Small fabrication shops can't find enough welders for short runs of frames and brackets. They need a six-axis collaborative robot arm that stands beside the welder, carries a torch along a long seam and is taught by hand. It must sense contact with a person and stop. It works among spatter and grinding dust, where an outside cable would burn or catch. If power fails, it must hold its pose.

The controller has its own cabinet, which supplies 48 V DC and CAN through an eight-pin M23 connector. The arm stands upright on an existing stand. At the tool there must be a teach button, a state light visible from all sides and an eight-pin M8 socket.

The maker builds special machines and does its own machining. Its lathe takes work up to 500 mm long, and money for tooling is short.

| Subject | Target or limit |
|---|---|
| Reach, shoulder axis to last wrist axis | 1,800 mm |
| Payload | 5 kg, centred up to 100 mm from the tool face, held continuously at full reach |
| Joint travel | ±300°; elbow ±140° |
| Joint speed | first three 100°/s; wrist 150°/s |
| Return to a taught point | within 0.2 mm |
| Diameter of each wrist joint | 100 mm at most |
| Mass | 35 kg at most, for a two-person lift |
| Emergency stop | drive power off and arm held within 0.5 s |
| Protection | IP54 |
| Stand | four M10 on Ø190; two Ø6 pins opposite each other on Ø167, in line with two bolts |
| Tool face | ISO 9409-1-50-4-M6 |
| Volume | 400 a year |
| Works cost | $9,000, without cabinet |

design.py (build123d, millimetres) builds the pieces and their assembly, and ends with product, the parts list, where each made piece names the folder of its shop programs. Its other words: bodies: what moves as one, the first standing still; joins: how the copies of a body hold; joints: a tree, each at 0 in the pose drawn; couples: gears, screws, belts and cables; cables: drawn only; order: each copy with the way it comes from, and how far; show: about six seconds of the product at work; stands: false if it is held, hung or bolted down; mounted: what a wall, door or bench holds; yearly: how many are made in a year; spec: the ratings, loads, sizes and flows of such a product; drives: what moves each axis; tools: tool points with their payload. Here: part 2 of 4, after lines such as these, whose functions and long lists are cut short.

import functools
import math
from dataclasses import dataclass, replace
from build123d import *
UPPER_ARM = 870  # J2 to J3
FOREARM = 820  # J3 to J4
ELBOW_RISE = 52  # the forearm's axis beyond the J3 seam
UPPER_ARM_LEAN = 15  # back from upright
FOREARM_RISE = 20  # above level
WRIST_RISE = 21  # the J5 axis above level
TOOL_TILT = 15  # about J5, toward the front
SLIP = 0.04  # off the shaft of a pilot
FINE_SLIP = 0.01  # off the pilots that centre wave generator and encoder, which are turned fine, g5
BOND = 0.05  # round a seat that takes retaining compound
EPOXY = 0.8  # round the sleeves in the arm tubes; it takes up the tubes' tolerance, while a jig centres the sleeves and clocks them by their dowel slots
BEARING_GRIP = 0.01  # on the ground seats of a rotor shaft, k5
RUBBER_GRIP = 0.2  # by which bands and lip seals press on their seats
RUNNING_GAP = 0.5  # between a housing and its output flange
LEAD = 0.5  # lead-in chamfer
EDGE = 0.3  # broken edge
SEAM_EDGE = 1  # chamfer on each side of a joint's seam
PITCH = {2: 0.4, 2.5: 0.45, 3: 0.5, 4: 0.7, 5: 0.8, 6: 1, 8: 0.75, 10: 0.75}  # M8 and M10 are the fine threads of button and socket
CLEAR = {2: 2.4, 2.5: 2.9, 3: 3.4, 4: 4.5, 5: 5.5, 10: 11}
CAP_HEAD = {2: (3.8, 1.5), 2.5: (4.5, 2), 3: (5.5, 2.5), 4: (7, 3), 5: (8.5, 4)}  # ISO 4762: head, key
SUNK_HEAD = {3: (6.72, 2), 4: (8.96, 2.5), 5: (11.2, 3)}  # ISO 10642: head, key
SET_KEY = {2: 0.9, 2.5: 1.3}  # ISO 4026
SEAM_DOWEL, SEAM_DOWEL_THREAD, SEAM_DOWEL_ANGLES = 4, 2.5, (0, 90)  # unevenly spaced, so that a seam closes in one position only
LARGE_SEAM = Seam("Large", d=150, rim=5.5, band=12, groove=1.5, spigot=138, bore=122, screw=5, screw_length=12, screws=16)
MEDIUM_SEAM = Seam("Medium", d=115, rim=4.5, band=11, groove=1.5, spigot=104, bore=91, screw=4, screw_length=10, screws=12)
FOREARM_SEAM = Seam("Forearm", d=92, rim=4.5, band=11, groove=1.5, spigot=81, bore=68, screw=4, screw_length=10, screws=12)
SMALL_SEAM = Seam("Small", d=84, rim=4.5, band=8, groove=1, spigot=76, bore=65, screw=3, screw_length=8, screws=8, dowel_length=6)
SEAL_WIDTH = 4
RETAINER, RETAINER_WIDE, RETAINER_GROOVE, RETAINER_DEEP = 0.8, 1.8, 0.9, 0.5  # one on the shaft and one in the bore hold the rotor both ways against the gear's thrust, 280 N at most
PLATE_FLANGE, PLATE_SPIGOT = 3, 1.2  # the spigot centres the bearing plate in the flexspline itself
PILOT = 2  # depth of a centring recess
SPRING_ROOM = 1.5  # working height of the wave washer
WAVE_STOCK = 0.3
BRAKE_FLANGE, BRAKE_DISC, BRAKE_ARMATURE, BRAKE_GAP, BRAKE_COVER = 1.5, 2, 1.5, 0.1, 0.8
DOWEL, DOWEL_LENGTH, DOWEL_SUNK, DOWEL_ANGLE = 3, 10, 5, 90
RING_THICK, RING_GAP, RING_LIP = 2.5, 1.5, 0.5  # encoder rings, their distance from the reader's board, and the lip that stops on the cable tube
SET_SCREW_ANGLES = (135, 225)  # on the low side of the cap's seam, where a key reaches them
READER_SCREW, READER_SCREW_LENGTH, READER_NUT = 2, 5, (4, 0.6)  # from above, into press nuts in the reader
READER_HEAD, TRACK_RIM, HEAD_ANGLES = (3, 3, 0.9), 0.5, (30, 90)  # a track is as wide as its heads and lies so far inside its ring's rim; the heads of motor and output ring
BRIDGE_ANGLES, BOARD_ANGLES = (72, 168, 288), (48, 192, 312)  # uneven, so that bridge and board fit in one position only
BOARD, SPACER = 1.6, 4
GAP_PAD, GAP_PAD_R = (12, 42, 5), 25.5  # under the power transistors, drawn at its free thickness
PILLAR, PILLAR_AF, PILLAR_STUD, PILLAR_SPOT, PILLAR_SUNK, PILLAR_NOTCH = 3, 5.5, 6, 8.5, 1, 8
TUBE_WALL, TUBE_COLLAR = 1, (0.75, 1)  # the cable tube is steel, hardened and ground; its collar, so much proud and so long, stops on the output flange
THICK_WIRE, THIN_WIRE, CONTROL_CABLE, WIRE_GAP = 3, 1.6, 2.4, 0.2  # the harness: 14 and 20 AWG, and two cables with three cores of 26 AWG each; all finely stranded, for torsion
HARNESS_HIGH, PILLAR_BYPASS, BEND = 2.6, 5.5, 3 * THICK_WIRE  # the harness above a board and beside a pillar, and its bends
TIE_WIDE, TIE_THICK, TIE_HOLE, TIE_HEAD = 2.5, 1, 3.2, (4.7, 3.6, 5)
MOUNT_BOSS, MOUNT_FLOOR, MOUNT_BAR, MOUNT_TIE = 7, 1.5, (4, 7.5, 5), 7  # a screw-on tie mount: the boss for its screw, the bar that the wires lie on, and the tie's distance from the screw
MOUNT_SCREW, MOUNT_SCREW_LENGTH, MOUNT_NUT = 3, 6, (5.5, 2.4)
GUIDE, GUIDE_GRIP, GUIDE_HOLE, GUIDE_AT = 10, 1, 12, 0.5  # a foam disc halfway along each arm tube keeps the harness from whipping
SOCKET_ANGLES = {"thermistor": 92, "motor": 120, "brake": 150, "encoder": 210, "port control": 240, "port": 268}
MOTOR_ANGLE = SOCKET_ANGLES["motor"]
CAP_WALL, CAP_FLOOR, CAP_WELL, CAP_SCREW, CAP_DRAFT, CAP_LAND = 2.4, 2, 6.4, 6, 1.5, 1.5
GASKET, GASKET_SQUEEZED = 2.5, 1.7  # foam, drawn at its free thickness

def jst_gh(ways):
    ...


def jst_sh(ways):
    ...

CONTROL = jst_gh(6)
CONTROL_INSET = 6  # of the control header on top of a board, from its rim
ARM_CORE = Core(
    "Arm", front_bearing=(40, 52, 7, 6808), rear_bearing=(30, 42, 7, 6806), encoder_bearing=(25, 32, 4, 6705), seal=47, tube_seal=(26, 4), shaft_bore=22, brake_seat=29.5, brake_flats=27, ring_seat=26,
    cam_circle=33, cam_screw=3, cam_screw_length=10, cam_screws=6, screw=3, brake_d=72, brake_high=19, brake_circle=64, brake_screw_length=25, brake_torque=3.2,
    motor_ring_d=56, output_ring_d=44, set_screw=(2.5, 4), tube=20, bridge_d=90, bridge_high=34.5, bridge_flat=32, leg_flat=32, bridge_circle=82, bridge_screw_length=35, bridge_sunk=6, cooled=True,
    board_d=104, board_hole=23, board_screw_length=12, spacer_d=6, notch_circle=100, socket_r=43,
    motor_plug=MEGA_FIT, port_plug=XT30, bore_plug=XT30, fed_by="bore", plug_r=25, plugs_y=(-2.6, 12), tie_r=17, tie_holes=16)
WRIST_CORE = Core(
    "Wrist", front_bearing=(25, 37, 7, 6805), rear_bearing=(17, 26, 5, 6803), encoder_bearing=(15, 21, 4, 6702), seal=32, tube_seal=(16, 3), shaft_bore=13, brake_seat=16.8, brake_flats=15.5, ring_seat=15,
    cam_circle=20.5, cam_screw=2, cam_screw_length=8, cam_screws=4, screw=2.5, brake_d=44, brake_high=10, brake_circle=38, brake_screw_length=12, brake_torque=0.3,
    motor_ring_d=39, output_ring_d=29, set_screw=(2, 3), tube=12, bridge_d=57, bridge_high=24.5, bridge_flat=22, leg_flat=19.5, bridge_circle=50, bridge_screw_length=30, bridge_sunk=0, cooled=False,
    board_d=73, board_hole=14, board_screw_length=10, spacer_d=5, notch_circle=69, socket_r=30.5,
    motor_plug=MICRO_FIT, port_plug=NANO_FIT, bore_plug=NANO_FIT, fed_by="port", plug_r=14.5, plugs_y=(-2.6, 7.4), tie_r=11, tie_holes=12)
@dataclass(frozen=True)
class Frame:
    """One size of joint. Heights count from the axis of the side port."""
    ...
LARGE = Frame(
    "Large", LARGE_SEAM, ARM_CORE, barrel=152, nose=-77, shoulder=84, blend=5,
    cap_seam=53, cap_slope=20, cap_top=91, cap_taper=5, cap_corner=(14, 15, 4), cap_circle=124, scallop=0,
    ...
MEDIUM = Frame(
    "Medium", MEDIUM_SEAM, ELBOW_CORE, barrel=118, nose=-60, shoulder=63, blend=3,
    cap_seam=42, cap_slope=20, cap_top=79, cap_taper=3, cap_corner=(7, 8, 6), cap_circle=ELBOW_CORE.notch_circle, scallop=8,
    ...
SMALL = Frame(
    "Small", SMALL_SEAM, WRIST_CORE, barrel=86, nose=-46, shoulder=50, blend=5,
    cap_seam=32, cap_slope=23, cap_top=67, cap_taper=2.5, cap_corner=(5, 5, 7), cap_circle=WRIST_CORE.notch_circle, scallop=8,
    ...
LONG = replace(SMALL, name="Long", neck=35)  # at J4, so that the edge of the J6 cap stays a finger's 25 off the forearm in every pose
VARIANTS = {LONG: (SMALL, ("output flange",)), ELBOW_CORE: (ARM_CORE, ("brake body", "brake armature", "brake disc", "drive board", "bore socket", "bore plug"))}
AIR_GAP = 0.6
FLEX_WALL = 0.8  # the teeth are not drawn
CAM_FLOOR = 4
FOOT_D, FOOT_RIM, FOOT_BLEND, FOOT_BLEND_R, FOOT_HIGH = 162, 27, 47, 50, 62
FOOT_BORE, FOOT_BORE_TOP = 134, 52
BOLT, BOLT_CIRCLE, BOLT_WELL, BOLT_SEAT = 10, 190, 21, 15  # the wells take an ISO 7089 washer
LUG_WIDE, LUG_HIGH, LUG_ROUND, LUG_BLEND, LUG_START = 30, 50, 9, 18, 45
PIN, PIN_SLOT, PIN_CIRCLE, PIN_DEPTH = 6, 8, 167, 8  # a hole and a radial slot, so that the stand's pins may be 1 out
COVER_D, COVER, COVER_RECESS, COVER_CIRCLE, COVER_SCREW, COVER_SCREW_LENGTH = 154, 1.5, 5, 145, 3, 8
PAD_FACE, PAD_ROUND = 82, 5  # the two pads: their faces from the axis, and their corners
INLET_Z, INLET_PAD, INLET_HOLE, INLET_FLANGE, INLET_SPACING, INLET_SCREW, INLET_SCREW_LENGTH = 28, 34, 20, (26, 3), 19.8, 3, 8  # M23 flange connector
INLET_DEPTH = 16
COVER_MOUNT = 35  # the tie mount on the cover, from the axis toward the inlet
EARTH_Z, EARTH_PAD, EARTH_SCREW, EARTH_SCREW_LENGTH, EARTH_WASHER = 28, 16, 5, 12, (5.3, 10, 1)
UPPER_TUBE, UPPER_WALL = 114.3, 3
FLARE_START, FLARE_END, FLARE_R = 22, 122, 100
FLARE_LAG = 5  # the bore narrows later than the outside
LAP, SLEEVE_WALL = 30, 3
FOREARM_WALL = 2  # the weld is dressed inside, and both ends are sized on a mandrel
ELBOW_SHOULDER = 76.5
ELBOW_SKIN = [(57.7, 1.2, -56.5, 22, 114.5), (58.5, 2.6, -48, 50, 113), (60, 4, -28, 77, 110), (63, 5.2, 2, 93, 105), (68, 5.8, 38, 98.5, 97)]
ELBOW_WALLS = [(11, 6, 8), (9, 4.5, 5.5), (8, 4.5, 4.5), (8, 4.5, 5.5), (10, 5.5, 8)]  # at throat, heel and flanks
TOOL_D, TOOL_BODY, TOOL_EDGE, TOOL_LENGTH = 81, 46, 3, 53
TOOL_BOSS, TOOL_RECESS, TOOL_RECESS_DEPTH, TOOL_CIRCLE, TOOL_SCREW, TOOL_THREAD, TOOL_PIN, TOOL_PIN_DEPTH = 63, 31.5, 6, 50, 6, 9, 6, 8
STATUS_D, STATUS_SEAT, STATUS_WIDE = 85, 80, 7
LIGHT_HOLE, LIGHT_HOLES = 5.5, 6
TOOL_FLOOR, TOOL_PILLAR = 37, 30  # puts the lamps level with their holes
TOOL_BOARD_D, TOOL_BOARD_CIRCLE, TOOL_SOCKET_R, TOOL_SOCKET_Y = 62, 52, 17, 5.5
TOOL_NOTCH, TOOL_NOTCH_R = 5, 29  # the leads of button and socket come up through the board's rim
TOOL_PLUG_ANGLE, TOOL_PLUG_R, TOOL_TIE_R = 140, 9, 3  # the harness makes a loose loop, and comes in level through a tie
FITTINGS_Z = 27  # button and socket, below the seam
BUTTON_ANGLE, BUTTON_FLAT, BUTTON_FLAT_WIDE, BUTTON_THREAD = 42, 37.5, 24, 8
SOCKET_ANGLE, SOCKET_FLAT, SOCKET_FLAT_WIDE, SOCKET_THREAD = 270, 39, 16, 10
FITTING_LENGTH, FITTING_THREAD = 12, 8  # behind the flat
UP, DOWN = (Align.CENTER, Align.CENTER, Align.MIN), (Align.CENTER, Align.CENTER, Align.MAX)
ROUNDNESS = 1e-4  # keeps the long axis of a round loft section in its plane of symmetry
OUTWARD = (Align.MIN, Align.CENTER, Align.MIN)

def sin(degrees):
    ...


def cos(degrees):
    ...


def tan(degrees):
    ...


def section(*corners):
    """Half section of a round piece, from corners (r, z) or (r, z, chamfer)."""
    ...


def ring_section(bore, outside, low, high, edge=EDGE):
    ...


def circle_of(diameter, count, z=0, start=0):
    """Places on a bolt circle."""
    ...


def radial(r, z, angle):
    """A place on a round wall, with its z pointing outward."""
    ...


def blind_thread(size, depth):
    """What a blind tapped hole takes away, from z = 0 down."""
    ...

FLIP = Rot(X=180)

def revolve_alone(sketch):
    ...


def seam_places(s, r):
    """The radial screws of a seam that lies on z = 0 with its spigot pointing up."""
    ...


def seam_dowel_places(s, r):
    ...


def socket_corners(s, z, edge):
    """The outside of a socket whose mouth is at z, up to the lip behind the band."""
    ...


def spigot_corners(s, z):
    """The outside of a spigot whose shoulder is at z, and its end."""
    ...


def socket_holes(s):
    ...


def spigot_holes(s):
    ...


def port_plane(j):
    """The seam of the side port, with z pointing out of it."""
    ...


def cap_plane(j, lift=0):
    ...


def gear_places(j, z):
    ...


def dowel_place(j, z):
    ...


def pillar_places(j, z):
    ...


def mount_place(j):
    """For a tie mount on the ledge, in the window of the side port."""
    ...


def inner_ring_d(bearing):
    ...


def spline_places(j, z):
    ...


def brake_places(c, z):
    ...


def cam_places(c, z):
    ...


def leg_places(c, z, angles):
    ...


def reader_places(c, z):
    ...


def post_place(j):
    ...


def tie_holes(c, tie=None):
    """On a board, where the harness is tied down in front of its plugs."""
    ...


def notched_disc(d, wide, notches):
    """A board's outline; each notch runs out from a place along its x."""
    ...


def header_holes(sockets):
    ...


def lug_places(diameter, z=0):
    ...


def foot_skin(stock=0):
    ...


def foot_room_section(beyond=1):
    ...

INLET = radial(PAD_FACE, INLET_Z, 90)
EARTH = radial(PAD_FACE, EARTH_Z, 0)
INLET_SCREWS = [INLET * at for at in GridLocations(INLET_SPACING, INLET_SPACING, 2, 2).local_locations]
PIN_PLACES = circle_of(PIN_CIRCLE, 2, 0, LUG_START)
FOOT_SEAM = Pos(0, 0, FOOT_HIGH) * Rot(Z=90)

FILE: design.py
def make_foot():
    s = LARGE_SEAM
    with BuildPart() as part:
        add(foot_skin())
        revolve(section((0, FOOT_HIGH), *spigot_corners(s, FOOT_HIGH)[1:], (0, FOOT_HIGH + s.spigot_length)), Axis.Z)
        revolve(section((s.d / 2 - SEAM_EDGE - 1, FOOT_HIGH + 1), (s.d / 2 + 1, FOOT_HIGH - SEAM_EDGE - 1), (s.d / 2 + 1, FOOT_HIGH + 1)), Axis.Z, mode=Mode.SUBTRACT)
        revolve(foot_room_section(), Axis.Z, mode=Mode.SUBTRACT)
        Cylinder(COVER_D / 2 + 0.5, COVER_RECESS, align=UP, mode=Mode.SUBTRACT)
        with Locations(*lug_places(BOLT_CIRCLE, LUG_HIGH)):
            CounterBoreHole(CLEAR[BOLT] / 2, BOLT_WELL / 2, LUG_HIGH - BOLT_SEAT)
        with Locations(PIN_PLACES[0]):  # H7, for the stand's locating pins
            Hole(PIN / 2, PIN_DEPTH)
        with BuildSketch(Plane(PIN_PLACES[1])):
            SlotOverall(PIN_SLOT, PIN)
        extrude(amount=PIN_DEPTH, mode=Mode.SUBTRACT)
        with Locations(*[at * FLIP for at in lug_places(COVER_CIRCLE, COVER_RECESS)]):
            add(blind_thread(COVER_SCREW, COVER_SCREW_LENGTH), mode=Mode.SUBTRACT)
        with Locations(INLET):
            Hole(INLET_HOLE / 2, PAD_FACE - FOOT_BORE / 2 + 2)
        with Locations(*INLET_SCREWS):
            add(blind_thread(INLET_SCREW, INLET_SCREW_LENGTH - 2), mode=Mode.SUBTRACT)
        with Locations(EARTH):
            Hole(EARTH_SCREW / 2, PAD_FACE - FOOT_BORE / 2 + 1)
        with Locations(FOOT_SEAM):
            add(spigot_holes(s), mode=Mode.SUBTRACT)
    return part.part


def make_foot_cover():  # bedded in flange sealant
    with BuildPart() as part:
        with BuildSketch():
            Circle(COVER_D / 2)
            with Locations(*lug_places(COVER_CIRCLE), (0, COVER_MOUNT)):
                Circle(CLEAR[COVER_SCREW] / 2, mode=Mode.SUBTRACT)
        extrude(amount=COVER)
    return part.part


# ---------------------------------------------------------------- upper arm, elbow, forearm

UPPER_BORE = UPPER_TUBE - 2 * UPPER_WALL
UPPER_LENGTH = UPPER_ARM - LARGE.shoulder - FLARE_END - MEDIUM.shoulder - MEDIUM_SEAM.depth
FOREARM_LENGTH = FOREARM - ELBOW_SHOULDER - FOREARM_SEAM.depth - SMALL.shoulder - SMALL_SEAM.depth
FOREARM_TAPER = (FOREARM_SEAM.d - SMALL_SEAM.d) / FOREARM_LENGTH


def flare_curve(offset=0, lag=0):
    """Two tangent arcs from the large seam to the pipe, moved out by offset and on by lag: start, turning point, end, and their radii."""
    drop, run = (LARGE_SEAM.d - UPPER_TUBE) / 2, FLARE_END - FLARE_START
    both, angle = (run**2 + drop**2) / (2 * drop), 2 * math.degrees(math.atan2(drop, run))
    first = FLARE_R + offset
    turn = (LARGE_SEAM.d / 2 - FLARE_R + first * cos(angle), FLARE_START + lag + first * sin(angle))
    return (LARGE_SEAM.d / 2 + offset, FLARE_START + lag), turn, (UPPER_TUBE / 2 + offset, FLARE_END + lag), first, both - first


def flare_section():
    s, lap, end = LARGE_SEAM, (UPPER_BORE - EPOXY) / 2, FLARE_END + LAP
    start, turn, stop, first, second = flare_curve()
    in_start, in_turn, in_stop, in_first, in_second = flare_curve(-(s.d - s.spigot) / 2, FLARE_LAG)
    with BuildSketch(Plane.XZ) as sketch:
        with BuildLine():
            Polyline(in_start, *[corner[:2] for corner in socket_corners(s, 0, EDGE)], start)
            RadiusArc(start, turn, -first)
            RadiusArc(turn, stop, second)
            Polyline(stop, (lap, FLARE_END), (lap, end), (in_stop[0], end), in_stop)
            RadiusArc(in_turn, in_stop, in_second)
            RadiusArc(in_start, in_turn, -in_first)
        make_face()
        chamfer(sketch.vertices().group_by(Axis.Y)[0] + sketch.vertices().group_by(Axis.Y)[-1], LEAD)
    return sketch.sketch


def make_flare():
    with BuildPart() as part:
        revolve(flare_section(), Axis.Z)
        add(socket_holes(LARGE_SEAM), mode=Mode.SUBTRACT)
    return part.part


def make_upper_arm_tube():
    with BuildPart() as part:
        with BuildSketch():
            Circle(UPPER_TUBE / 2)
            Circle(UPPER_BORE / 2, mode=Mode.SUBTRACT)
        extrude(amount=UPPER_LENGTH)
    return part.part


def sleeve_section(s, tube_bore, taper=0):
    """A socket with a lap that is bonded into an arm tube."""
    root, tip, end = (tube_bore - EPOXY) / 2, (tube_bore - EPOXY - taper * LAP) / 2, s.depth + LAP
    bore = min(math.floor(tip - SLEEVE_WALL), s.spigot / 2 - 1.5)
    return section(*socket_corners(s, 0, EDGE), (s.d / 2, s.depth), (root, s.depth), (tip, end, LEAD), (bore, end, LEAD), (bore, s.depth), (s.spigot / 2, s.depth))


UPPER_SLEEVE = (MEDIUM_SEAM, UPPER_BORE)
ELBOW_SLEEVE = (FOREARM_SEAM, FOREARM_SEAM.d - 2 * FOREARM_WALL, FOREARM_TAPER)
WRIST_SLEEVE = (SMALL_SEAM, SMALL_SEAM.d - 2 * FOREARM_WALL)


def make_sleeve(s, *lap):
    with BuildPart() as part:
        revolve(sleeve_section(s, *lap), Axis.Z)
        add(socket_holes(s), mode=Mode.SUBTRACT)
    return part.part


def make_forearm_tube():
    wide, slim = FOREARM_SEAM.d / 2, SMALL_SEAM.d / 2
    with BuildPart() as part:
        revolve(section((wide - FOREARM_WALL, 0), (wide, 0), (slim, FOREARM_LENGTH), (slim - FOREARM_WALL, FOREARM_LENGTH)), Axis.Z)
    return part.part


UPPER_GUIDE = UPPER_BORE + GUIDE_GRIP
FOREARM_GUIDE = round(FOREARM_SEAM.d - 2 * FOREARM_WALL - FOREARM_TAPER * GUIDE_AT * FOREARM_LENGTH + GUIDE_GRIP, 1)


def make_harness_guide(d):
    with BuildPart() as part:
        Cylinder(d / 2, GUIDE, align=UP)
        Hole(GUIDE_HOLE / 2)
    return part.part


ELBOW_INLET = Plane((0, 0, 0), x_dir=(1, 0, 0), z_dir=(0, 0, -1))  # the seams, with z along their spigots
ELBOW_OUTLET = Plane((ELBOW_SHOULDER, 0, ELBOW_RISE), x_dir=(0, 0, 1), z_dir=(1, 0, 0))


def elbow_body(rows, first, last):
    """A loft round the bend, from a circle of diameter first to one of diameter last."""
    rows = [(first / 2, 0, -first / 2, 0, first), *rows, (ELBOW_SHOULDER, ELBOW_RISE - last / 2, ELBOW_SHOULDER, ELBOW_RISE + last / 2, last)]
    faces = []
    for x0, z0, x1, z1, wide in rows:
        throat, heel = Vector(x0, 0, z0), Vector(x1, 0, z1)
        with BuildSketch(Plane((throat + heel) / 2, x_dir=throat - heel, z_dir=(throat - heel).cross(Vector(0, 1, 0)))) as sketch:
            Ellipse((throat - heel).length / 2 + ROUNDNESS, wide / 2)
        faces.append(sketch.sketch.face())
    with BuildPart() as body:
        loft(faces)
    return body.part


def elbow_room(beyond=1):
    rows = []
    for (x0, z0, x1, z1, wide), (at_throat, at_heel, at_flank) in zip(ELBOW_SKIN, ELBOW_WALLS):
        across = Vector(x1 - x0, z1 - z0).normalized()
        throat, heel = Vector(x0, z0) + across * at_throat, Vector(x1, z1) - across * at_heel
        rows.append((throat.X, throat.Y, heel.X, heel.Y, min(wide - 2 * at_flank, (heel - throat).length)))
    with BuildPart() as room:
        add(elbow_body(rows, MEDIUM_SEAM.bore + 1, FOREARM_SEAM.bore + 1))
        for s, plane in ((MEDIUM_SEAM, ELBOW_INLET), (FOREARM_SEAM, ELBOW_OUTLET)):
            with Locations(plane):
                Cylinder(s.bore / 2, s.spigot_length + beyond, align=UP)
    return room.part


def make_elbow():
    with BuildPart() as part:
        add(elbow_body(ELBOW_SKIN, MEDIUM_SEAM.d, FOREARM_SEAM.d))
        for s, plane in ((MEDIUM_SEAM, ELBOW_INLET), (FOREARM_SEAM, ELBOW_OUTLET)):
            with Locations(plane):
                add(revolve_alone(section((0, 0), *spigot_corners(s, 0)[1:], (0, s.spigot_length))))
                add(spigot_holes(s), mode=Mode.SUBTRACT)
        add(elbow_room(), mode=Mode.SUBTRACT)
    return part.part


# ---------------------------------------------------------------- tool end; the seam lies on z = 0, the tool face looks down

BUTTON = radial(BUTTON_FLAT, -FITTINGS_Z, BUTTON_ANGLE)
TOOL_SOCKET = radial(SOCKET_FLAT, -FITTINGS_Z, SOCKET_ANGLE)
TOOL_THREADS = circle_of(TOOL_CIRCLE, 4, -TOOL_LENGTH, 45)
TOOL_PIN_PLACE = Pos(TOOL_CIRCLE / 2, 0, -TOOL_LENGTH)
TOOL_TIE = Rot(Z=TOOL_PLUG_ANGLE) * Pos(TOOL_TIE_R, 0)
LIGHT_PLACES = [radial(STATUS_SEAT / 2, -STATUS_WIDE / 2, 360 * k / LIGHT_HOLES) for k in range(LIGHT_HOLES)]


def tool_board_places(z):
    return circle_of(TOOL_BOARD_CIRCLE, 3, z, 90)


def tool_flange_section():
    s, seat, recess = SMALL_SEAM, (STATUS_SEAT - 0.1) / 2, TOOL_RECESS_DEPTH - TOOL_LENGTH
    return section(
        (0, recess), (TOOL_RECESS / 2, recess), (TOOL_RECESS / 2, -TOOL_LENGTH, LEAD), ((TOOL_BOSS - SLIP) / 2, -TOOL_LENGTH, LEAD), ((TOOL_BOSS - SLIP) / 2, -TOOL_BODY),
        (TOOL_D / 2, -TOOL_BODY, TOOL_EDGE), (TOOL_D / 2, -STATUS_WIDE - 5.5), (s.d / 2, -STATUS_WIDE - 4), (s.d / 2, -STATUS_WIDE, EDGE), (seat, -STATUS_WIDE), (seat, 0, EDGE),
        *spigot_corners(s, 0)[1:], (s.bore / 2, s.spigot_length, EDGE), (s.bore / 2, -TOOL_FLOOR), (0, -TOOL_FLOOR))


def make_tool_flange():
    with BuildPart() as part:
        revolve(tool_flange_section(), Axis.Z)
        with Locations(*[at * FLIP for at in TOOL_THREADS]):
            add(blind_thread(TOOL_SCREW, TOOL_THREAD), mode=Mode.SUBTRACT)
        with Locations(TOOL_PIN_PLACE):
            Hole(TOOL_PIN / 2, TOOL_PIN_DEPTH)
        with Locations(*tool_board_places(-TOOL_FLOOR)):
            add(blind_thread(PILLAR, PILLAR_STUD + 1), mode=Mode.SUBTRACT)
        for at, wide, thread in ((BUTTON, BUTTON_FLAT_WIDE, BUTTON_THREAD), (TOOL_SOCKET, SOCKET_FLAT_WIDE, SOCKET_THREAD)):
            with Locations(at):
                Box(wide, TOOL_D, TOOL_D, align=UP, mode=Mode.SUBTRACT)
                Hole(thread / 2, FITTING_THREAD + 1)
        with Locations(*LIGHT_PLACES):
            Hole(LIGHT_HOLE / 2, (STATUS_SEAT - SMALL_SEAM.bore) / 2 + 1)
        add(spigot_holes(SMALL_SEAM), mode=Mode.SUBTRACT)
    return part.part


def status_ring_section():
    return ring_section(STATUS_SEAT, STATUS_D, 0.1 - STATUS_WIDE, -0.1)


def make_status_ring():
    with BuildPart() as part:
        revolve(status_ring_section(), Axis.Z)
    return part.part


def tool_board_outline():
    return notched_disc(TOOL_BOARD_D, TOOL_NOTCH, [Rot(Z=angle) * Pos(TOOL_NOTCH_R, 0) for angle in (BUTTON_ANGLE, SOCKET_ANGLE)])


def make_tool_board():
    with BuildPart() as part:
        extrude(tool_board_outline(), amount=BOARD)
        with Locations(*tool_board_places(0)):
            Hole(PILLAR / 2 + 0.1)
        with Locations(*tie_holes(WRIST_CORE, TOOL_TIE)):
            Hole(TIE_HOLE / 2)
        add(header_holes(TOOL_SOCKETS), mode=Mode.SUBTRACT)
    return part.part


# ---------------------------------------------------------------- bought units


def make_circular_spline(j):
    with BuildPart() as part:
        revolve(ring_section(j.teeth_d, j.spline_d - SLIP, j.z_spline, j.z_ring, LEAD), Axis.Z)
        with Locations(*spline_places(j, j.z_spline)):
            Cylinder(CLEAR[j.seam.screw] / 2, j.spline_length, align=UP, mode=Mode.SUBTRACT)
    return part.part


def roller_track(j, r):
    """The vee in which the crossed rollers run, as corners going up."""
    middle, deep = (j.z_ring + j.z_gear - j.flex_flange) / 2, j.spline_length / 4
    return ((r, middle - deep), (r - deep, middle), (r, middle + deep))


def output_thread(j):
    return j.spline_screw_length - j.web - j.spline_length + 2


def make_output_bearing_inner(j):
    """The output screws clamp flange and circular spline to it."""
    bore, r, top = j.teeth_d / 2 + 1.5, j.race / 2 - 0.05, j.z_gear - j.flex_flange - RUNNING_GAP
    with BuildPart() as part:
        revolve(section((bore, j.z_ring), (r, j.z_ring, EDGE), *roller_track(j, r), (r, top, EDGE), (bore, top, j.spline_length / 3)), Axis.Z)
        with Locations(*spline_places(j, j.z_ring)):
            Cylinder(j.seam.screw / 2, output_thread(j), align=UP, mode=Mode.SUBTRACT)
    return part.part


def make_output_bearing_outer(j):
    bore, r, top = j.race / 2 + 0.05, (j.gear_d - SLIP) / 2, j.z_gear - j.flex_flange
    with BuildPart() as part:
        revolve(section((r, top), (r, j.z_ring, LEAD), (bore, j.z_ring), *roller_track(j, bore), (bore, top)), Axis.Z)
        with Locations(*gear_places(j, j.z_ring)):
            Cylinder(CLEAR[j.seam.screw] / 2, j.gear_length, align=UP, mode=Mode.SUBTRACT)
    return part.part


def make_flexspline(j):
    outer, rim, brim, mouth = j.teeth_d / 2 - 0.1, (j.gear_d - SLIP) / 2, j.z_gear - j.flex_flange, j.z_spline + 1
    inner, flange = outer - FLEX_WALL, j.race / 2
    with BuildPart() as part:
        revolve(section((inner, mouth), (outer, mouth), (outer, brim), (rim, brim), (rim, j.z_gear, LEAD), (flange, j.z_gear), (flange, brim + FLEX_WALL), (inner, brim + FLEX_WALL, EDGE)), Axis.Z)
        with Locations(*gear_places(j, brim)):
            Cylinder(CLEAR[j.seam.screw] / 2, j.flex_flange, align=UP, mode=Mode.SUBTRACT)
    return part.part


def make_wave_generator(j):
    c, cam, front, back = j.core, j.teeth_d / 2 - FLEX_WALL - 0.2, j.z_spline + 1.5, j.z_ring
    pilot, bore = (c.front_bearing[0] + BEARING_GRIP + FINE_SLIP) / 2, c.shaft_bore / 2
    with BuildPart() as part:
        revolve(section((bore, front), (cam, front, LEAD), (cam, back, LEAD), (pilot + 2, back), (pilot + 2, j.z_shaft + PILOT), (pilot, j.z_shaft + PILOT, EDGE), (pilot, j.z_shaft), (bore, j.z_shaft)), Axis.Z)
        with Locations(*[at * FLIP for at in cam_places(c, front)]):
            CounterBoreHole(CLEAR[c.cam_screw] / 2, CAP_HEAD[c.cam_screw][0] / 2 + 0.25, j.z_shaft - CAM_FLOOR - front)
    return part.part


def stator_slots(j):
    deep = (j.stator - j.stator_bore) / 2 - j.stator_rim - 2
    with BuildPart() as slots:
        with Locations(*circle_of(j.stator_bore + 2, j.slots, j.z_stack)):
            Box(deep, 0.55 * math.pi * j.stator_bore / j.slots, j.stack, align=OUTWARD)
    return slots.part


def make_stator_stack(j):
    with BuildPart() as part:
        revolve(ring_section(j.stator_bore, j.stator, j.z_stack, j.z_stack + j.stack, 0.2), Axis.Z)
        add(stator_slots(j), mode=Mode.SUBTRACT)
    return part.part


def make_stator_winding(j):
    with BuildPart() as part:
        add(stator_slots(j))
        for low in (j.z_stack - j.overhang, j.z_stack + j.stack):
            revolve(ring_section(j.stator_bore + 1, j.stator - 2 * j.stator_rim, low, low + j.overhang), Axis.Z)
    return part.part


def make_magnet_ring(j):
    with BuildPart() as part:
        revolve(ring_section(j.rotor_bore, j.stator_bore - 2 * AIR_GAP, j.z_stack, j.z_stack + j.stack), Axis.Z)
    return part.part


def ball_track(bearing, r):
    """The raceway, as corners going up."""
    middle, deep = bearing[2] / 2, bearing[2] / 10
    return ((r, middle - 2 * deep), (r - deep, middle - deep), (r - deep, middle + deep), (r, middle + 2 * deep))


def make_inner_ring(bearing):
    bore, r, wide = bearing[0] / 2, inner_ring_d(bearing) / 2, bearing[2]
    with BuildPart() as part:
        revolve(section((bore, 0, EDGE), (r, 0), *ball_track(bearing, r), (r, wide), (bore, wide, EDGE)), Axis.Z)
    return part.part


def make_outer_ring(bearing):
    """With balls and seals."""
    bore, r, wide = inner_ring_d(bearing) / 2 + 0.05, bearing[1] / 2, bearing[2]
    with BuildPart() as part:
        revolve(section((r, wide, EDGE), (r, 0, EDGE), (bore, 0), *ball_track(bearing, bore), (bore, wide)), Axis.Z)
    return part.part


def make_lip_seal(bore, outside, wide):
    """Its lip faces the grease, at z = 0."""
    shaft, r, wall = bore / 2, (outside + RUBBER_GRIP) / 2, (outside - bore) / 7
    with BuildPart() as part:
        revolve(section(
            (r, 0), (r, wide, EDGE), (shaft + wall / 2, wide), (shaft - RUBBER_GRIP, 1), (shaft + wall, 0.5), (shaft + 1.5 * wall, wide - wall), (r - wall, wide - wall), (r - wall, 0)), Axis.Z)
    return part.part


def make_shaft_seal(c):
    return make_lip_seal(c.front_bearing[0], c.seal, SEAL_WIDTH)


def make_tube_seal(c):
    return make_lip_seal(c.tube, *c.tube_seal)


def make_output_seal(j):
    return make_lip_seal(j.journal, j.nose_bore, SEAL_WIDTH)


def make_retaining_ring(c):
    """A spiral ring, drawn closed"""
    bore = c.front_bearing[0] / 2 - RETAINER_DEEP
    with BuildPart() as part:
        Cylinder(bore + RETAINER_WIDE, RETAINER, align=DOWN)
        Hole(bore)
    return part.part


def make_bore_ring(c):
    """A spiral retaining ring for a bore, drawn closed"""
    r = c.front_bearing[1] / 2 + RETAINER_DEEP
    with BuildPart() as part:
        Cylinder(r, RETAINER, align=UP)
        Hole(r - RETAINER_WIDE)
    return part.part


def make_cable_tie(c):
    inside, high = c.tie_holes - TIE_THICK, BOARD + HARNESS_HIGH + THICK_WIRE / 2
    with BuildPart() as part:
        with BuildSketch(Plane.YZ):
            for out, mode in ((TIE_THICK, Mode.ADD), (0, Mode.SUBTRACT)):
                half, top, corner = inside / 2 + out, high + out, 2 + 0.6 * out
                Polygon((half, -out), (half, top - corner), (half - corner, top), (corner - half, top), (-half, top - corner), (-half, -out), align=None, mode=mode)
        extrude(amount=TIE_WIDE / 2, both=True)
        with Locations((0, (inside + TIE_HEAD[1]) / 2, BOARD + 0.2)):
            Box(*TIE_HEAD, align=UP)
    return part.part


def make_tie_mount():
    """The wires run along y; the tie passes under its bar."""
    with BuildPart() as part:
        Cylinder(MOUNT_BOSS / 2, MOUNT_FLOOR, align=UP)
        with Locations((0, -MOUNT_TIE)):
            Box(*MOUNT_BAR, align=UP)
            Box(MOUNT_BAR[0], TIE_WIDE + 0.5, MOUNT_BAR[2] / 2, align=UP, mode=Mode.SUBTRACT)
        Hole(CLEAR[MOUNT_SCREW] / 2)
    return part.part


def bundle(wire):
    """The harness on a tie mount: supply and return on top of the two control cables, each across and above the mount's foot."""
    low = MOUNT_BAR[2] + CONTROL_CABLE / 2
    return [(side * (d + WIRE_GAP) / 2, z) for d, z in ((wire, low + (CONTROL_CABLE + wire) / 2), (CONTROL_CABLE, low)) for side in (-1, 1)]


def make_bundle_tie(wire):
    wide, low, high = max(wire, CONTROL_CABLE) + WIRE_GAP, MOUNT_BAR[2] / 2, MOUNT_BAR[2] + CONTROL_CABLE + wire
    with BuildPart() as part:
        with BuildSketch(Plane.XZ.offset(MOUNT_TIE)):
            with Locations((0, (low + high) / 2)):
                RectangleRounded(2 * (wide + TIE_THICK), high - low + 2 * TIE_THICK, 2 * TIE_THICK)
                RectangleRounded(2 * wide, high - low, TIE_THICK / 2, mode=Mode.SUBTRACT)
        extrude(amount=TIE_WIDE / 2, both=True)
        with Locations((wide, -MOUNT_TIE, MOUNT_BAR[2])):
            Box(TIE_HEAD[1], TIE_HEAD[0], TIE_HEAD[2], align=OUTWARD)
    return part.part


def make_mount_nut():
    with BuildPart() as part:
        with BuildSketch():
            RegularPolygon(MOUNT_NUT[0] / 2, 6, major_radius=False)
        extrude(amount=MOUNT_NUT[1])
        Hole(MOUNT_SCREW / 2)
    return part.part


def make_gap_pad():
    with BuildPart() as part:
        Box(*GAP_PAD, align=UP)
    return part.part


def wave_washer_size(c):
    return c.rear_bearing[1] - 0.4, inner_ring_d(c.rear_bearing) + 1.5


def make_wave_washer(c):
    wave = (SPRING_ROOM - WAVE_STOCK) / 2
    rims = [Edge.make_spline([(d / 2 * cos(a), d / 2 * sin(a), wave + wave * cos(3 * a)) for a in range(0, 360, 10)], periodic=True) for d in wave_washer_size(c)]
    with BuildPart() as part:
        extrude(Face.make_surface_from_curves(*rims), amount=WAVE_STOCK, dir=(0, 0, 1))
    return part.part

def make_brake_body(c):
    """With the dust cover that closes its rim."""
    coil = BRAKE_FLANGE + BRAKE_DISC + BRAKE_ARMATURE + BRAKE_GAP
    with BuildPart() as part:
        revolve(ring_section(c.brake_seat + 2, c.brake_d, 0, c.brake_high), Axis.Z)
        with Locations((0, 0, BRAKE_FLANGE)):
            Cylinder(c.brake_d / 2 - BRAKE_COVER, coil - BRAKE_FLANGE, align=UP, mode=Mode.SUBTRACT)
        with Locations(*brake_places(c, 0)):
            Cylinder(c.screw / 2 + 1.2, c.brake_high, align=UP)
            Cylinder(CLEAR[c.screw] / 2, c.brake_high, align=UP, mode=Mode.SUBTRACT)
        with Locations(*brake_places(c, c.brake_high)):
            Hole(CAP_HEAD[c.screw][0] / 2 + 0.15, c.brake_sunk)
    return part.part


def make_brake_armature(c):
    """Drawn pulled in, as the arm is under power."""
    with BuildPart() as part:
        with BuildSketch(Plane.XY.offset(BRAKE_FLANGE + BRAKE_DISC + BRAKE_GAP)):
            Circle(c.brake_d / 2 - BRAKE_COVER - 0.2)
            Circle(c.brake_seat / 2 + 1, mode=Mode.SUBTRACT)
            with Locations(*brake_places(c, 0)):
                Circle(c.screw / 2 + 1.3, mode=Mode.SUBTRACT)
        extrude(amount=BRAKE_ARMATURE)
    return part.part


def make_brake_disc(c):
    with BuildSketch() as double_d:
        Circle(c.brake_seat / 2 + BOND)
        Rectangle(c.brake_flats + 2 * BOND, c.brake_d, mode=Mode.INTERSECT)
    with BuildPart() as part:
        with BuildSketch(Plane.XY.offset(BRAKE_FLANGE + BRAKE_GAP / 2)):
            Circle(c.brake_circle / 2 - c.screw / 2 - 2)
            add(double_d.sketch, mode=Mode.SUBTRACT)
        extrude(amount=BRAKE_DISC)
    return part.part


def motor_set_places(c, out=0):
    """On the rotor shaft, or so far out from it."""
    return [radial((c.ring_seat - SLIP) / 2 + out, (c.z_motor_ring + c.z_shaft_end) / 2, angle) for angle in SET_SCREW_ANGLES]


def output_set_places(c, out=0):
    """On the cable tube, or so far out from it."""
    return [radial((c.tube - SLIP) / 2 + out, c.z_track + RING_GAP, angle) for angle in SET_SCREW_ANGLES]


def make_motor_encoder_ring(c):
    """Its track lies round the output ring's, at the same height."""
    bore, recess, r = c.ring_seat / 2, c.output_ring_d / 2 + RUNNING_GAP, c.motor_ring_d / 2
    with BuildPart() as part:
        revolve(section((bore, c.z_motor_ring, EDGE), (r, c.z_motor_ring), (r, c.z_track, EDGE), (recess, c.z_track), (recess, c.z_shaft_end), (bore, c.z_shaft_end)), Axis.Z)
        with Locations(*motor_set_places(c, -1)):
            Cylinder(c.set_screw[0] / 2, r, align=UP, mode=Mode.SUBTRACT)
    return part.part


def make_output_encoder_ring(c):
    """Its hub runs in a bearing of its own, so that the cable tube only turns it."""
    bore, r, neck, hub = c.tube / 2, c.output_ring_d / 2, inner_ring_d(c.encoder_bearing) / 2, (c.encoder_bearing[0] + BEARING_GRIP) / 2
    lip, stop = bore - TUBE_WALL + EDGE, c.z_hub - RING_LIP
    with BuildPart() as part:
        revolve(section(
            (bore, c.z_output_ring, EDGE), (r, c.z_output_ring), (r, c.z_track, EDGE), (neck, c.z_track), (neck, c.z_bearing), (hub, c.z_bearing), (hub, c.z_hub, EDGE),
            (lip, c.z_hub), (lip, stop), (bore, stop)), Axis.Z)
        with Locations(*output_set_places(c, -1)):
            Cylinder(c.set_screw[0] / 2, r, align=UP, mode=Mode.SUBTRACT)
    return part.part


def head_places(c):
    """Two opposed heads on each ring cancel what is left of its run-out. Each lies wholly over its own track, 2 or more from the other."""
    return [at for d, start in zip((c.motor_ring_d, c.output_ring_d), HEAD_ANGLES) for at in circle_of(d - 2 * TRACK_RIM - READER_HEAD[0], 2, c.z_reader, start)]


def make_encoder_reader(c):
    with BuildPart() as part:
        with Locations((0, 0, c.z_reader)):
            Cylinder((c.guard_bore - SLIP) / 2, BOARD, align=UP)
        Hole(c.encoder_bearing[1] / 2 + EDGE)
        with Locations(*reader_places(c, c.z_reader)):
            Cylinder(READER_NUT[0] / 2, READER_NUT[1], align=DOWN)
            Hole(READER_SCREW / 2)
        with Locations(*head_places(c)):
            Box(*READER_HEAD, align=DOWN)
    return part.part


def make_board_spacer(c):
    with BuildPart() as part:
        Cylinder(c.spacer_d / 2, SPACER, align=DOWN)
        Hole(c.screw / 2 + 0.1)
    return part.part


def make_pillar(length):
    with BuildPart() as part:
        with BuildSketch():
            RegularPolygon(PILLAR_AF / 2, 6, major_radius=False, rotation=30)
        extrude(amount=length)
        Cylinder(PILLAR / 2, PILLAR_STUD, align=DOWN)
        with Locations((0, 0, length)):
            Hole(PILLAR / 2, pillar_thread(length))
    return part.part


def pillar_thread(length):
    return min(length - 1.5, 6)


def plug_body(deep, wide, low, high):
    """A plug's body, keyed by one cut corner."""
    with BuildPart() as body:
        with BuildSketch(Plane.XY.offset(low)) as outline:
            Rectangle(deep, wide)
            chamfer(outline.vertices().group_by(Axis.X)[0].sort_by(Axis.Y)[0], 0.8)
        extrude(amount=high - low)
    return body.part


def plug_nose(k):
    """The part of a plug that enters its header."""
    return plug_body(k.plug[0] - 0.8, k.plug[1] - 0.8, k.header[2] - k.stroke, k.header[2])


def make_socket(k):
    with BuildPart() as part:
        Box(*k.header, align=UP)
        add(plug_nose(k), mode=Mode.SUBTRACT)
    return part.part


def make_plug(k):
    deep, wide, high = k.header
    with BuildPart() as part:
        add(plug_nose(k))
        with Locations((0, 0, high)):
            Box(*k.plug, k.mated - high, align=UP)
        if k.latch:  # it reaches over the header's side
            with Locations((deep / 2, 0, high - 3)):
                Box(k.latch, 3, 9, align=OUTWARD)
            with Locations((0, 0, high + 1)):
                Box(deep / 2 + 1, 3, 2, align=OUTWARD)
    return part.part


def make_cap_screw(size, length):
    head, key = CAP_HEAD[size]
    with BuildPart() as part:
        revolve(section((0, -length), (size / 2, -length, 0.12 * size), (size / 2, 0), (head / 2, 0), (head / 2, size, 0.1 * size), (0, size)), Axis.Z)
        with BuildSketch(Plane.XY.offset(size)):
            RegularPolygon(key / 2, 6, major_radius=False)
        extrude(amount=-0.55 * size, mode=Mode.SUBTRACT)
    return part.part


def make_seam_screw(s):
    (head, key), size = SUNK_HEAD[s.screw], s.screw
    with BuildPart() as part:
        revolve(section((0, -s.screw_length), (size / 2, -s.screw_length, 0.1 * size), (size / 2, (size - head) / 2), (head / 2, 0), (0, 0)), Axis.Z)
        with BuildSketch():
            RegularPolygon(key / 2, 6, major_radius=False)
        extrude(amount=-0.44 * size, mode=Mode.SUBTRACT)
    return part.part


def make_set_screw(size, length):
    with BuildPart() as part:
        revolve(section((0, -length), (size / 2, -length, 0.12 * size), (size / 2, 0), (0, 0)), Axis.Z)
        with BuildSketch():
            RegularPolygon(SET_KEY[size] / 2, 6, major_radius=False)
        extrude(amount=-0.39 * length, mode=Mode.SUBTRACT)
    return part.part


def make_seam_dowel(length):
    with BuildPart() as part:
        revolve(section((0, -length), (SEAM_DOWEL / 2, -length, EDGE), (SEAM_DOWEL / 2, 0, EDGE), (0, 0)), Axis.Z)
        Hole(SEAM_DOWEL_THREAD / 2, length / 2)
    return part.part


def make_dowel():
    with BuildPart() as part:
        revolve(section((0, 0), (DOWEL / 2, 0, EDGE), (DOWEL / 2, DOWEL_LENGTH, EDGE), (0, DOWEL_LENGTH)), Axis.Z)
    return part.part


def make_earth_washer():
    with BuildPart() as part:
        Cylinder(EARTH_WASHER[1] / 2, EARTH_WASHER[2], align=UP)
        Hole(EARTH_WASHER[0] / 2)
    return part.part


def make_inlet():
    """M23 flange connector with its own gasket: motor bus and its return, safety rails A and B, standby rail, control return, the CAN pair, and earth on its shell."""
    side, thick = INLET_FLANGE
    with BuildPart() as part:
        with BuildSketch():
            RectangleRounded(side, side, 3)
            with GridLocations(INLET_SPACING, INLET_SPACING, 2, 2):
                Circle(INLET_SCREW / 2 + 0.1, mode=Mode.SUBTRACT)
        extrude(amount=thick)
        revolve(section((0, -INLET_DEPTH), (INLET_HOLE / 2 - 0.2, -INLET_DEPTH, LEAD), (INLET_HOLE / 2 - 0.2, 10), (11.2, 10), (11.2, 24, LEAD), (9, 24), (9, 12), (0, 12)), Axis.Z)
        with Locations((0, 0, 12)):
            with PolarLocations(5.5, 8):
                Cylinder(1, 9, align=UP)
    return part.part


def make_teach_button():
    r = BUTTON_THREAD / 2
    with BuildPart() as part:
        revolve(section((0, -FITTING_LENGTH), (r - 1, -FITTING_LENGTH), (r - 1, -FITTING_THREAD), (r, -FITTING_THREAD, EDGE), (r, 0), (r + 1, 0), (r + 1, 1, EDGE), (r - 1, 1), (r - 1, 2, LEAD), (0, 2)), Axis.Z)
    return part.part


def make_tool_socket():
    """M8 panel socket, A-coded, eight pins."""
    r = SOCKET_THREAD / 2
    with BuildPart() as part:
        with BuildSketch():
            RegularPolygon(6, 6, major_radius=False)
        extrude(amount=3)
        revolve(section((0, -FITTING_LENGTH), (r - 1.5, -FITTING_LENGTH), (r - 1.5, -FITTING_THREAD), (r, -FITTING_THREAD, EDGE), (r, 0), (0, 0)), Axis.Z)
        revolve(section((2.7, -4), (4, -4), (4, 3), (2.7, 3)), Axis.Z, mode=Mode.SUBTRACT)
    return part.part


# ---------------------------------------------------------------- the arm in its pose


@dataclass(frozen=True)
class Joint:
    name: str
    size: Frame
    plane: Plane
    housing: str  # the bodies that carry its housing and its output
    output: str
    travel: tuple

    at = property(lambda joint: joint.plane.location)
    rotor = property(lambda joint: f"{joint.name} rotor")
    seam = property(lambda joint: joint.at * Pos(0, 0, joint.size.z_seam))
    port = property(lambda joint: joint.at * port_plane(joint.size).location)


SIDE, VERTICAL = Vector(0, 1, 0), Vector(0, 0, 1)
ALONG_UPPER = Vector(-sin(UPPER_ARM_LEAN), 0, cos(UPPER_ARM_LEAN))
ALONG_FOREARM = Vector(cos(FOREARM_RISE), 0, sin(FOREARM_RISE))
ALONG_WRIST = Vector(cos(WRIST_RISE), 0, sin(WRIST_RISE))
FROM_TOOL = Vector(-sin(WRIST_RISE), 0, cos(WRIST_RISE)) * cos(TOOL_TILT) + SIDE * sin(TOOL_TILT)
WRIST_OFFSET = SMALL.shoulder - SMALL.z_seam
J1_CENTRE = VERTICAL * (FOOT_HIGH - LARGE.z_seam)
J2_CENTRE = J1_CENTRE + SIDE * (LARGE.shoulder - LARGE.z_seam)
J3_CENTRE = J2_CENTRE + ALONG_UPPER * UPPER_ARM
ELBOW = Plane(J3_CENTRE + SIDE * MEDIUM.z_seam, x_dir=ALONG_FOREARM, z_dir=-SIDE).location
J4_CENTRE = (ELBOW * Pos(FOREARM, 0, ELBOW_RISE)).position
J5_CENTRE = J4_CENTRE + SIDE * (WRIST_OFFSET + LONG.neck)
J6_CENTRE = J5_CENTRE + ALONG_WRIST * WRIST_OFFSET
FULL_TRAVEL, ELBOW_TRAVEL, ELBOW_BEND = (-360, 360), 160, 90 + UPPER_ARM_LEAN - FOREARM_RISE

JOINTS = J1, J2, J3, J4, J5, J6 = [
    Joint("J1", LARGE, Plane(J1_CENTRE, x_dir=SIDE, z_dir=VERTICAL), "shoulder", "foot", FULL_TRAVEL),
    Joint("J2", LARGE, Plane(J2_CENTRE, x_dir=ALONG_UPPER, z_dir=SIDE), "upper arm", "shoulder", FULL_TRAVEL),
    Joint("J3", MEDIUM, Plane(J3_CENTRE, x_dir=-ALONG_UPPER, z_dir=SIDE), "upper arm", "forearm", (-ELBOW_TRAVEL - ELBOW_BEND, ELBOW_TRAVEL - ELBOW_BEND)),
    Joint("J4", LONG, Plane(J4_CENTRE, x_dir=-ALONG_FOREARM, z_dir=-SIDE), "forearm", "wrist 1", FULL_TRAVEL),
    Joint("J5", SMALL, Plane(J5_CENTRE, x_dir=-SIDE, z_dir=-ALONG_WRIST), "wrist 1", "wrist 2", FULL_TRAVEL),
    Joint("J6", SMALL, Plane(J6_CENTRE, x_dir=-ALONG_WRIST, z_dir=FROM_TOOL), "wrist 2", "tool", FULL_TRAVEL),
]
ELBOW_END = ELBOW * ELBOW_OUTLET.location
TOOL = J6.seam
TOOL_BOARD_Z = TOOL_PILLAR - TOOL_FLOOR
TOOL_BOARD = TOOL * Pos(0, 0, TOOL_BOARD_Z)

# Each seam: its size, where it lies (z along the spigot), and the body that it belongs to
SEAMS = {
    "J1 output": (LARGE_SEAM, J1.seam, "foot"), "J2 output": (LARGE_SEAM, J1.port, "shoulder"), "flare": (LARGE_SEAM, J2.port, "upper arm"),
    "upper sleeve": (MEDIUM_SEAM, J3.port, "upper arm"), "J3 output": (MEDIUM_SEAM, ELBOW * ELBOW_INLET.location, "forearm"),
    "elbow sleeve": (FOREARM_SEAM, ELBOW_END, "forearm"), "wrist sleeve": (SMALL_SEAM, J4.port, "forearm"),
    "J4 output": (SMALL_SEAM, J5.port, "wrist 1"), "J5 output": (SMALL_SEAM, J6.port, "wrist 2"), "J6 output": (SMALL_SEAM, TOOL, "tool"),
}


# Each tie mount: where it stands, the body that it belongs to, and the power wires that it holds. With the ties on the boards, these hold
# every harness section at both ends of its twisting length, and at both ends of the long links, so that no plug bears pull or twist.
POST = J3.at * Rot(Z=ELBOW_BEND + 180) * post_place(MEDIUM)
MOUNTS = {
    "foot": (Pos(0, COVER_MOUNT, COVER_RECESS), "foot", THICK_WIRE),
    **{joint.name: (joint.at * mount_place(joint.size), joint.housing, THICK_WIRE) for joint in (J1, J2, J3)},
    "elbow": (POST * Pos(0, 0, TOOL_PILLAR) * Rot(Z=-90), "forearm", THIN_WIRE),
    **{joint.name: (joint.at * mount_place(joint.size), joint.housing, THIN_WIRE) for joint in (J4, J5, J6)},
}
UPPER_GUIDE_PLACE = J2.port * Pos(0, 0, FLARE_END + GUIDE_AT * UPPER_LENGTH)
FOREARM_GUIDE_PLACE = ELBOW_END * Pos(0, 0, FOREARM_SEAM.depth + GUIDE_AT * FOREARM_LENGTH)


def screw_seats(s):
    return seam_places(s, s.heads_r)


def dowel_seats(s):
    return seam_dowel_places(s, s.heads_r)


def angled_sockets(c, board_d, plug_r):
    """Power and control header on top of a board, with z toward their plugs, which come in level from the middle."""
    place = lambda k, back, y: (k, Pos(back, y, BOARD + k.header[0] / 2) * Rot(Y=-90))
    return place(c.bore_plug, plug_r + c.bore_plug.mated, c.plugs_y[0]), place(CONTROL, board_d / 2 - CONTROL_INSET, c.plugs_y[1])


@functools.cache
def board_sockets(c):
    """The sockets of a drive board: each one's kind, and its place in the board's coordinates, with z toward the plug. No two that lie side by side are alike."""
    under = {"thermistor": jst_sh(2), "motor": c.motor_plug, "brake": jst_gh(2), "encoder": jst_sh(6), "port control": CONTROL, "port": c.port_plug}
    return {
        **{name: (k, Rot(Z=SOCKET_ANGLES[name]) * Pos(c.socket_r, 0, 0) * FLIP) for name, k in under.items()},
        **dict(zip(("bore", "bore control"), angled_sockets(c, c.board_d, c.plug_r))),
    }


# The tool connector's eight wires end in two plugs, which pass through its thread
TOOL_SOCKETS = {
    **{name: (k, Rot(Z=TOOL_PLUG_ANGLE) * at) for name, (k, at) in zip(("harness", "control"), angled_sockets(WRIST_CORE, TOOL_BOARD_D, TOOL_PLUG_R))},
    **{name: (jst_gh(ways), Rot(Z=angle) * Pos(TOOL_SOCKET_R, y, BOARD))
       for name, ways, angle, y in (("button", 2, BUTTON_ANGLE, 0), ("signal", 5, SOCKET_ANGLE, -TOOL_SOCKET_Y), ("output", 3, SOCKET_ANGLE, TOOL_SOCKET_Y))},
}


@functools.cache
def own_parts(j):
    """Where the parts lie that belong to one size of joint."""
    here = ("housing", "cap", "output flange", "bearing plate", "motor carrier", "rotor shaft", "cable tube", "circular spline", "output bearing inner ring",
            "output bearing outer ring", "flexspline", "wave generator", "stator stack", "stator winding", "magnet ring")
    return {
        **{part: [Pos()] for part in here},
        "rotor hub": [Pos()] if j.hub_seat else [],
        "cap gasket": [cap_plane(j).location * Pos(GASKET_SQUEEZED / 2 * tan(j.cap_slope), 0)],
        "output seal": [Pos(0, 0, j.z_output_seal) * FLIP],
        "gear screw": [at * FLIP for at in gear_places(j, j.z_ring)],
        "output screw": [at * FLIP for at in spline_places(j, j.z_web)],
        "cap pillar": pillar_places(j, j.z_pillar),
    }


@functools.cache
def core_parts(j):
    """Where the parts lie that joints with the same core share."""
    c, up, back, board = j.core, lambda z: [Pos(0, 0, z)], Pos(0, 0, j.z_back), Pos(0, 0, j.z_board)
    return {
        "shaft seal": up(j.z_gear - PLATE_SPIGOT), "tube seal": up(j.z_shaft), "retaining ring": up(j.z_front), "bore ring": up(j.z_collar + RETAINER_GROOVE - RETAINER),
        "front inner ring": up(j.z_front), "front outer ring": up(j.z_front), "rear inner ring": up(j.z_rear), "rear outer ring": up(j.z_rear),
        "wave washer": up(j.z_back - SPRING_ROOM), "encoder inner ring": up(j.z_back + c.z_bearing), "encoder outer ring": up(j.z_back + c.z_bearing),
        **{part: [back] for part in ("brake body", "brake armature", "brake disc", "motor encoder ring", "output encoder ring", "encoder reader", "encoder bridge")},
        "drive board": [board], "cable support": [board], "cable tie": [board * Pos(c.tie_r, 0)],
        "gap pad": [board * Rot(Z=MOTOR_ANGLE) * Pos(GAP_PAD_R, 0, -SPACER)] if c.cooled else [],
        "dowel": [dowel_place(j, j.z_ledge + DOWEL_SUNK - DOWEL_LENGTH)],
        "cam screw": [at * FLIP for at in cam_places(c, j.z_shaft - CAM_FLOOR)],
        "brake screw": brake_places(c, j.z_back + c.brake_high - c.brake_sunk),
        "motor ring screw": [back * at for at in motor_set_places(c, c.set_screw[1])],
        "output ring screw": [back * at for at in output_set_places(c, c.set_screw[1])],
        "reader screw": reader_places(c, j.z_back + c.bridge_high - READER_SCREW),
        "bridge screw": leg_places(c, j.z_back + c.bridge_high - c.bridge_sunk, BRIDGE_ANGLES),
        "board spacer": leg_places(c, j.z_board, BOARD_ANGLES), "board screw": leg_places(c, j.z_board + BOARD, BOARD_ANGLES),
        "cap screw": pillar_places(j, j.z_boss + CAP_FLOOR),
        **{f"{name} {half}": [board * at] for name, (k, at) in board_sockets(c).items() for half in ("socket", "plug")},
    }


def spots(joint):
    return own_parts(joint.size) | core_parts(joint.size)


def places(joint, part):
    """In the arm. An output flange turns with the next link, and is clocked to it."""
    turned = part in ("output flange", "circular spline", "output bearing inner ring", "output screw")
    at = SEAMS[f"{joint.name} output"][1] * Pos(0, 0, -joint.size.z_seam) if turned else joint.at
    return [at * spot for spot in spots(joint)[part]]


def family(joint, part):
    """The size or core whose name a joint's part bears."""
    kind = joint.size if part in own_parts(joint.size) else joint.size.core
    base, own = VARIANTS.get(kind, (kind, ()))
    return kind if part in own else base


def users(kind, part):
    return [joint for joint in JOINTS if family(joint, part) is kind]


def fitted(piece, kind, part):
    """The copies of a piece in all joints of one size or core."""
    return [at * piece for joint in users(kind, part) for at in places(joint, part)]


def connected(make, c, part):
    """The copies of a socket or plug on the drive boards of one core."""
    return fitted(make(board_sockets(c)[part.rsplit(" ", 1)[0]][0]), c, part)


def on_tool_board(make, name):
    k, at = TOOL_SOCKETS[name]
    return TOOL_BOARD * at * make(k)


def on_seams(piece, s, seats=(Pos(),)):
    return [at * seat * piece for size, at, body in SEAMS.values() if size is s for seat in seats]


# ---------------------------------------------------------------- names, wiring and order


def copies(joint, *parts):
    """The names of one joint's copies of these parts."""
    names = []
    for part in parts:
        kind, count = family(joint, part), len(spots(joint)[part])
        names += [f"{kind.name} {part}-{users(kind, part).index(joint) * count + k + 1}" for k in range(count)]
    return names


def seam_copies(name):
    """The band, the screws and the dowels of one seam."""
    s, pair = SEAMS[name][0], len(SEAM_DOWEL_ANGLES)
    number = [other for other in SEAMS if SEAMS[other][0] is s].index(name)
    dowel, before = ("Small seam dowel", number) if s is SMALL_SEAM else ("Seam dowel", list(SEAMS).index(name))
    return (f"{s.name} band-{number + 1}", [f"{s.name} seam screw-{number * s.screws + k + 1}" for k in range(s.screws)],
            [f"{dowel}-{before * pair + k + 1}" for k in range(pair)])


def mount_copies(name):
    """One tie mount, its screw and its tie."""
    number, wire = list(MOUNTS).index(name) + 1, MOUNTS[name][2]
    alike = [other for other in MOUNTS if MOUNTS[other][2] == wire]
    return f"Tie mount-{number}", f"Tie mount screw-{number}", f"{'Thick' if wire == THICK_WIRE else 'Thin'} bundle tie-{alike.index(name) + 1}"


def numbered(name, count):
    return [f"{name}-{k + 1}" for k in range(count)]


def point(at, x=0, y=0, z=0):
    return [round(v, 3) for v in (at * Pos(x, y, z)).position]


def way(at, x=0, y=0, z=1):
    return [round(v, 6) for v in ((at * Pos(x, y, z)).position - at.position).normalized()]


def made(name, material, finish):
    return {name: {"folder": name.lower().replace(" ", "_"), "material": material, "finish": finish}}


def bought(name, what, material, finish, grams, **more):
    return {name: {"bought": what, "material": material, "finish": finish, "grams": grams, **more}}


def cap_screw(name, size, length, finish="blackened steel"):
    return {name: {"bought": f"ISO4762 M{size}x{length}", "finish": finish}}


def thread(size, at, start, end, male=False):
    return {"male": male, "d": size, "pitch": PITCH[size], "from": point(at, z=start), "to": point(at, z=end)}


def pillar(name, length, light=False):
    metal = ("aluminium", "aluminium 6061-T6", "aluminium", round(0.07 * length, 1)) if light else ("steel", "free-cutting steel 11SMnPb30", "zinc steel", round(0.2 * length, 1))
    return bought(name, f"male-female hexagon standoff M{PILLAR} x {length} + {PILLAR_STUD}, {PILLAR_AF} across flats, {metal[0]}", *metal[1:],
                  threads=[thread(PILLAR, Pos(), 0, -PILLAR_STUD, male=True), thread(PILLAR, Pos(), length, length - pillar_thread(length))])


def cable_tie(name):
    return bought(name, f"cable tie {TIE_WIDE} x 100, nylon, 80 N", "pa66", "natural white nylon", 0.3, flexible=True)


def connectors(prefix, sockets):
    pieces = {}
    for name, (k, at) in sockets.items():
        header = "upright" if way(at)[2] else "angled"
        for half in ("socket", "plug"):
            pieces |= bought(f"{prefix} {name} {half}", f"{k.what}, {header} header with {'latched' if k.latch else 'keyed'} plug", "PA6-GF30", k.finish, k.grams)
    return pieces


WHITE = "white paint"  # fits, threads and bonded laps are masked
# Grams of circular spline, bearing inner and outer ring, flexspline and wave generator
GEAR_GRAMS = {LARGE: (430, 700, 980, 260, 600), MEDIUM: (170, 340, 470, 130, 270), SMALL: (45, 95, 165, 40, 65)}
# Rated torque, phase current and speed; grams of stack, winding and magnet ring. The large motor is ordered with a longer stack, and both arm motors with a faster winding than stock.
MOTORS = {LARGE: (3.2, 20, 2400, (340, 275, 225)), MEDIUM: (1.4, 11, 2900, (164, 168, 120)), SMALL: (0.42, 4.4, 3800, (69, 43, 49))}
# Rated and peak torque at the joint: motor x ratio x 0.75, or the gear's own limits where these are lower
TORQUES = {LARGE: (280, 450), MEDIUM: (126, 217), SMALL: (14, 36)}
TOP_SPEED = 180  # the controller's limit, where the motor would give more
# Grams of front, rear and encoder bearing; of brake body, armature and disc; of motor ring, output ring and reader
CORE_GRAMS = {ARM_CORE: ((33, 25, 7), (340, 37, 12), (30, 36, 10)), WRIST_CORE: ((21, 8, 3.4), (65, 13, 3), (12, 16, 5))}


def joint_pieces(j):
    n, (torque, amps, rpm, motor_grams), grams = j.name, MOTORS[j], GEAR_GRAMS[j]
    gear = f"strain wave reducer, hat type simple unit {j.gear_size} with crossed roller bearing, high torque, {j.ratio} to 1, peak {TORQUES[j][1]} N m"
    motor = f"frameless torque motor {j.stator} x {j.stack}, bore {j.rotor_bore}, {torque} N m, 48 V, {amps} A, {rpm} rpm, with winding thermistor"
    return {
        **made(f"{n} housing", "aluminium A356", WHITE), **made(f"{n} cap", "PC-ABS V0", "white plastic"), **made(f"{n} cap gasket", "foam", "light grey rubber"),
        **made(f"{n} output flange", "aluminium 6061-T6", WHITE), **made(f"{n} bearing plate", "aluminium 6061-T6", "aluminium"),
        **made(f"{n} motor carrier", "aluminium 6061-T6", "aluminium"), **made(f"{n} rotor shaft", "alloy steel 42CrMo4", "bright steel"),
        **(made(f"{n} rotor hub", "aluminium 6061-T6", "aluminium") if j.hub_seat else {}), **made(f"{n} cable tube", "alloy steel 42CrMo4", "bright steel"),
        **bought(f"{n} circular spline", gear, "alloy steel", "grey steel", grams[0]),
        **bought(f"{n} output bearing inner ring", gear, "bearing steel", "bright steel", grams[1], threads=[thread(j.seam.screw, at, 0, output_thread(j)) for at in spline_places(j, j.z_ring)]),
        **bought(f"{n} output bearing outer ring", gear, "bearing steel", "blackened steel", grams[2]),
        **bought(f"{n} flexspline", gear, "alloy steel", "bright steel", grams[3]), **bought(f"{n} wave generator", gear, "alloy steel", "bright steel", grams[4]),
        **bought(f"{n} stator stack", f"{motor}, stator", "laminated silicon steel", "steel", motor_grams[0]),
        **bought(f"{n} stator winding", f"{motor}, stator", "copper, potted", "copper", motor_grams[1]),
        **bought(f"{n} magnet ring", f"{motor}, rotor", "steel ring with neodymium magnets", "nickel", motor_grams[2]),
        **bought(f"{n} output seal", f"rotary shaft seal {j.journal} x {j.nose_bore} x {SEAL_WIDTH}, type G, springless low-drag lip, nbr", "rubber NBR", "black rubber", round(j.journal / 11)),
        **cap_screw(f"{n} gear screw", j.seam.screw, j.gear_screw_length), **cap_screw(f"{n} output screw", j.seam.screw, j.spline_screw_length),
        **pillar(f"{n} cap pillar", j.cap_pillar, light=True),
    }
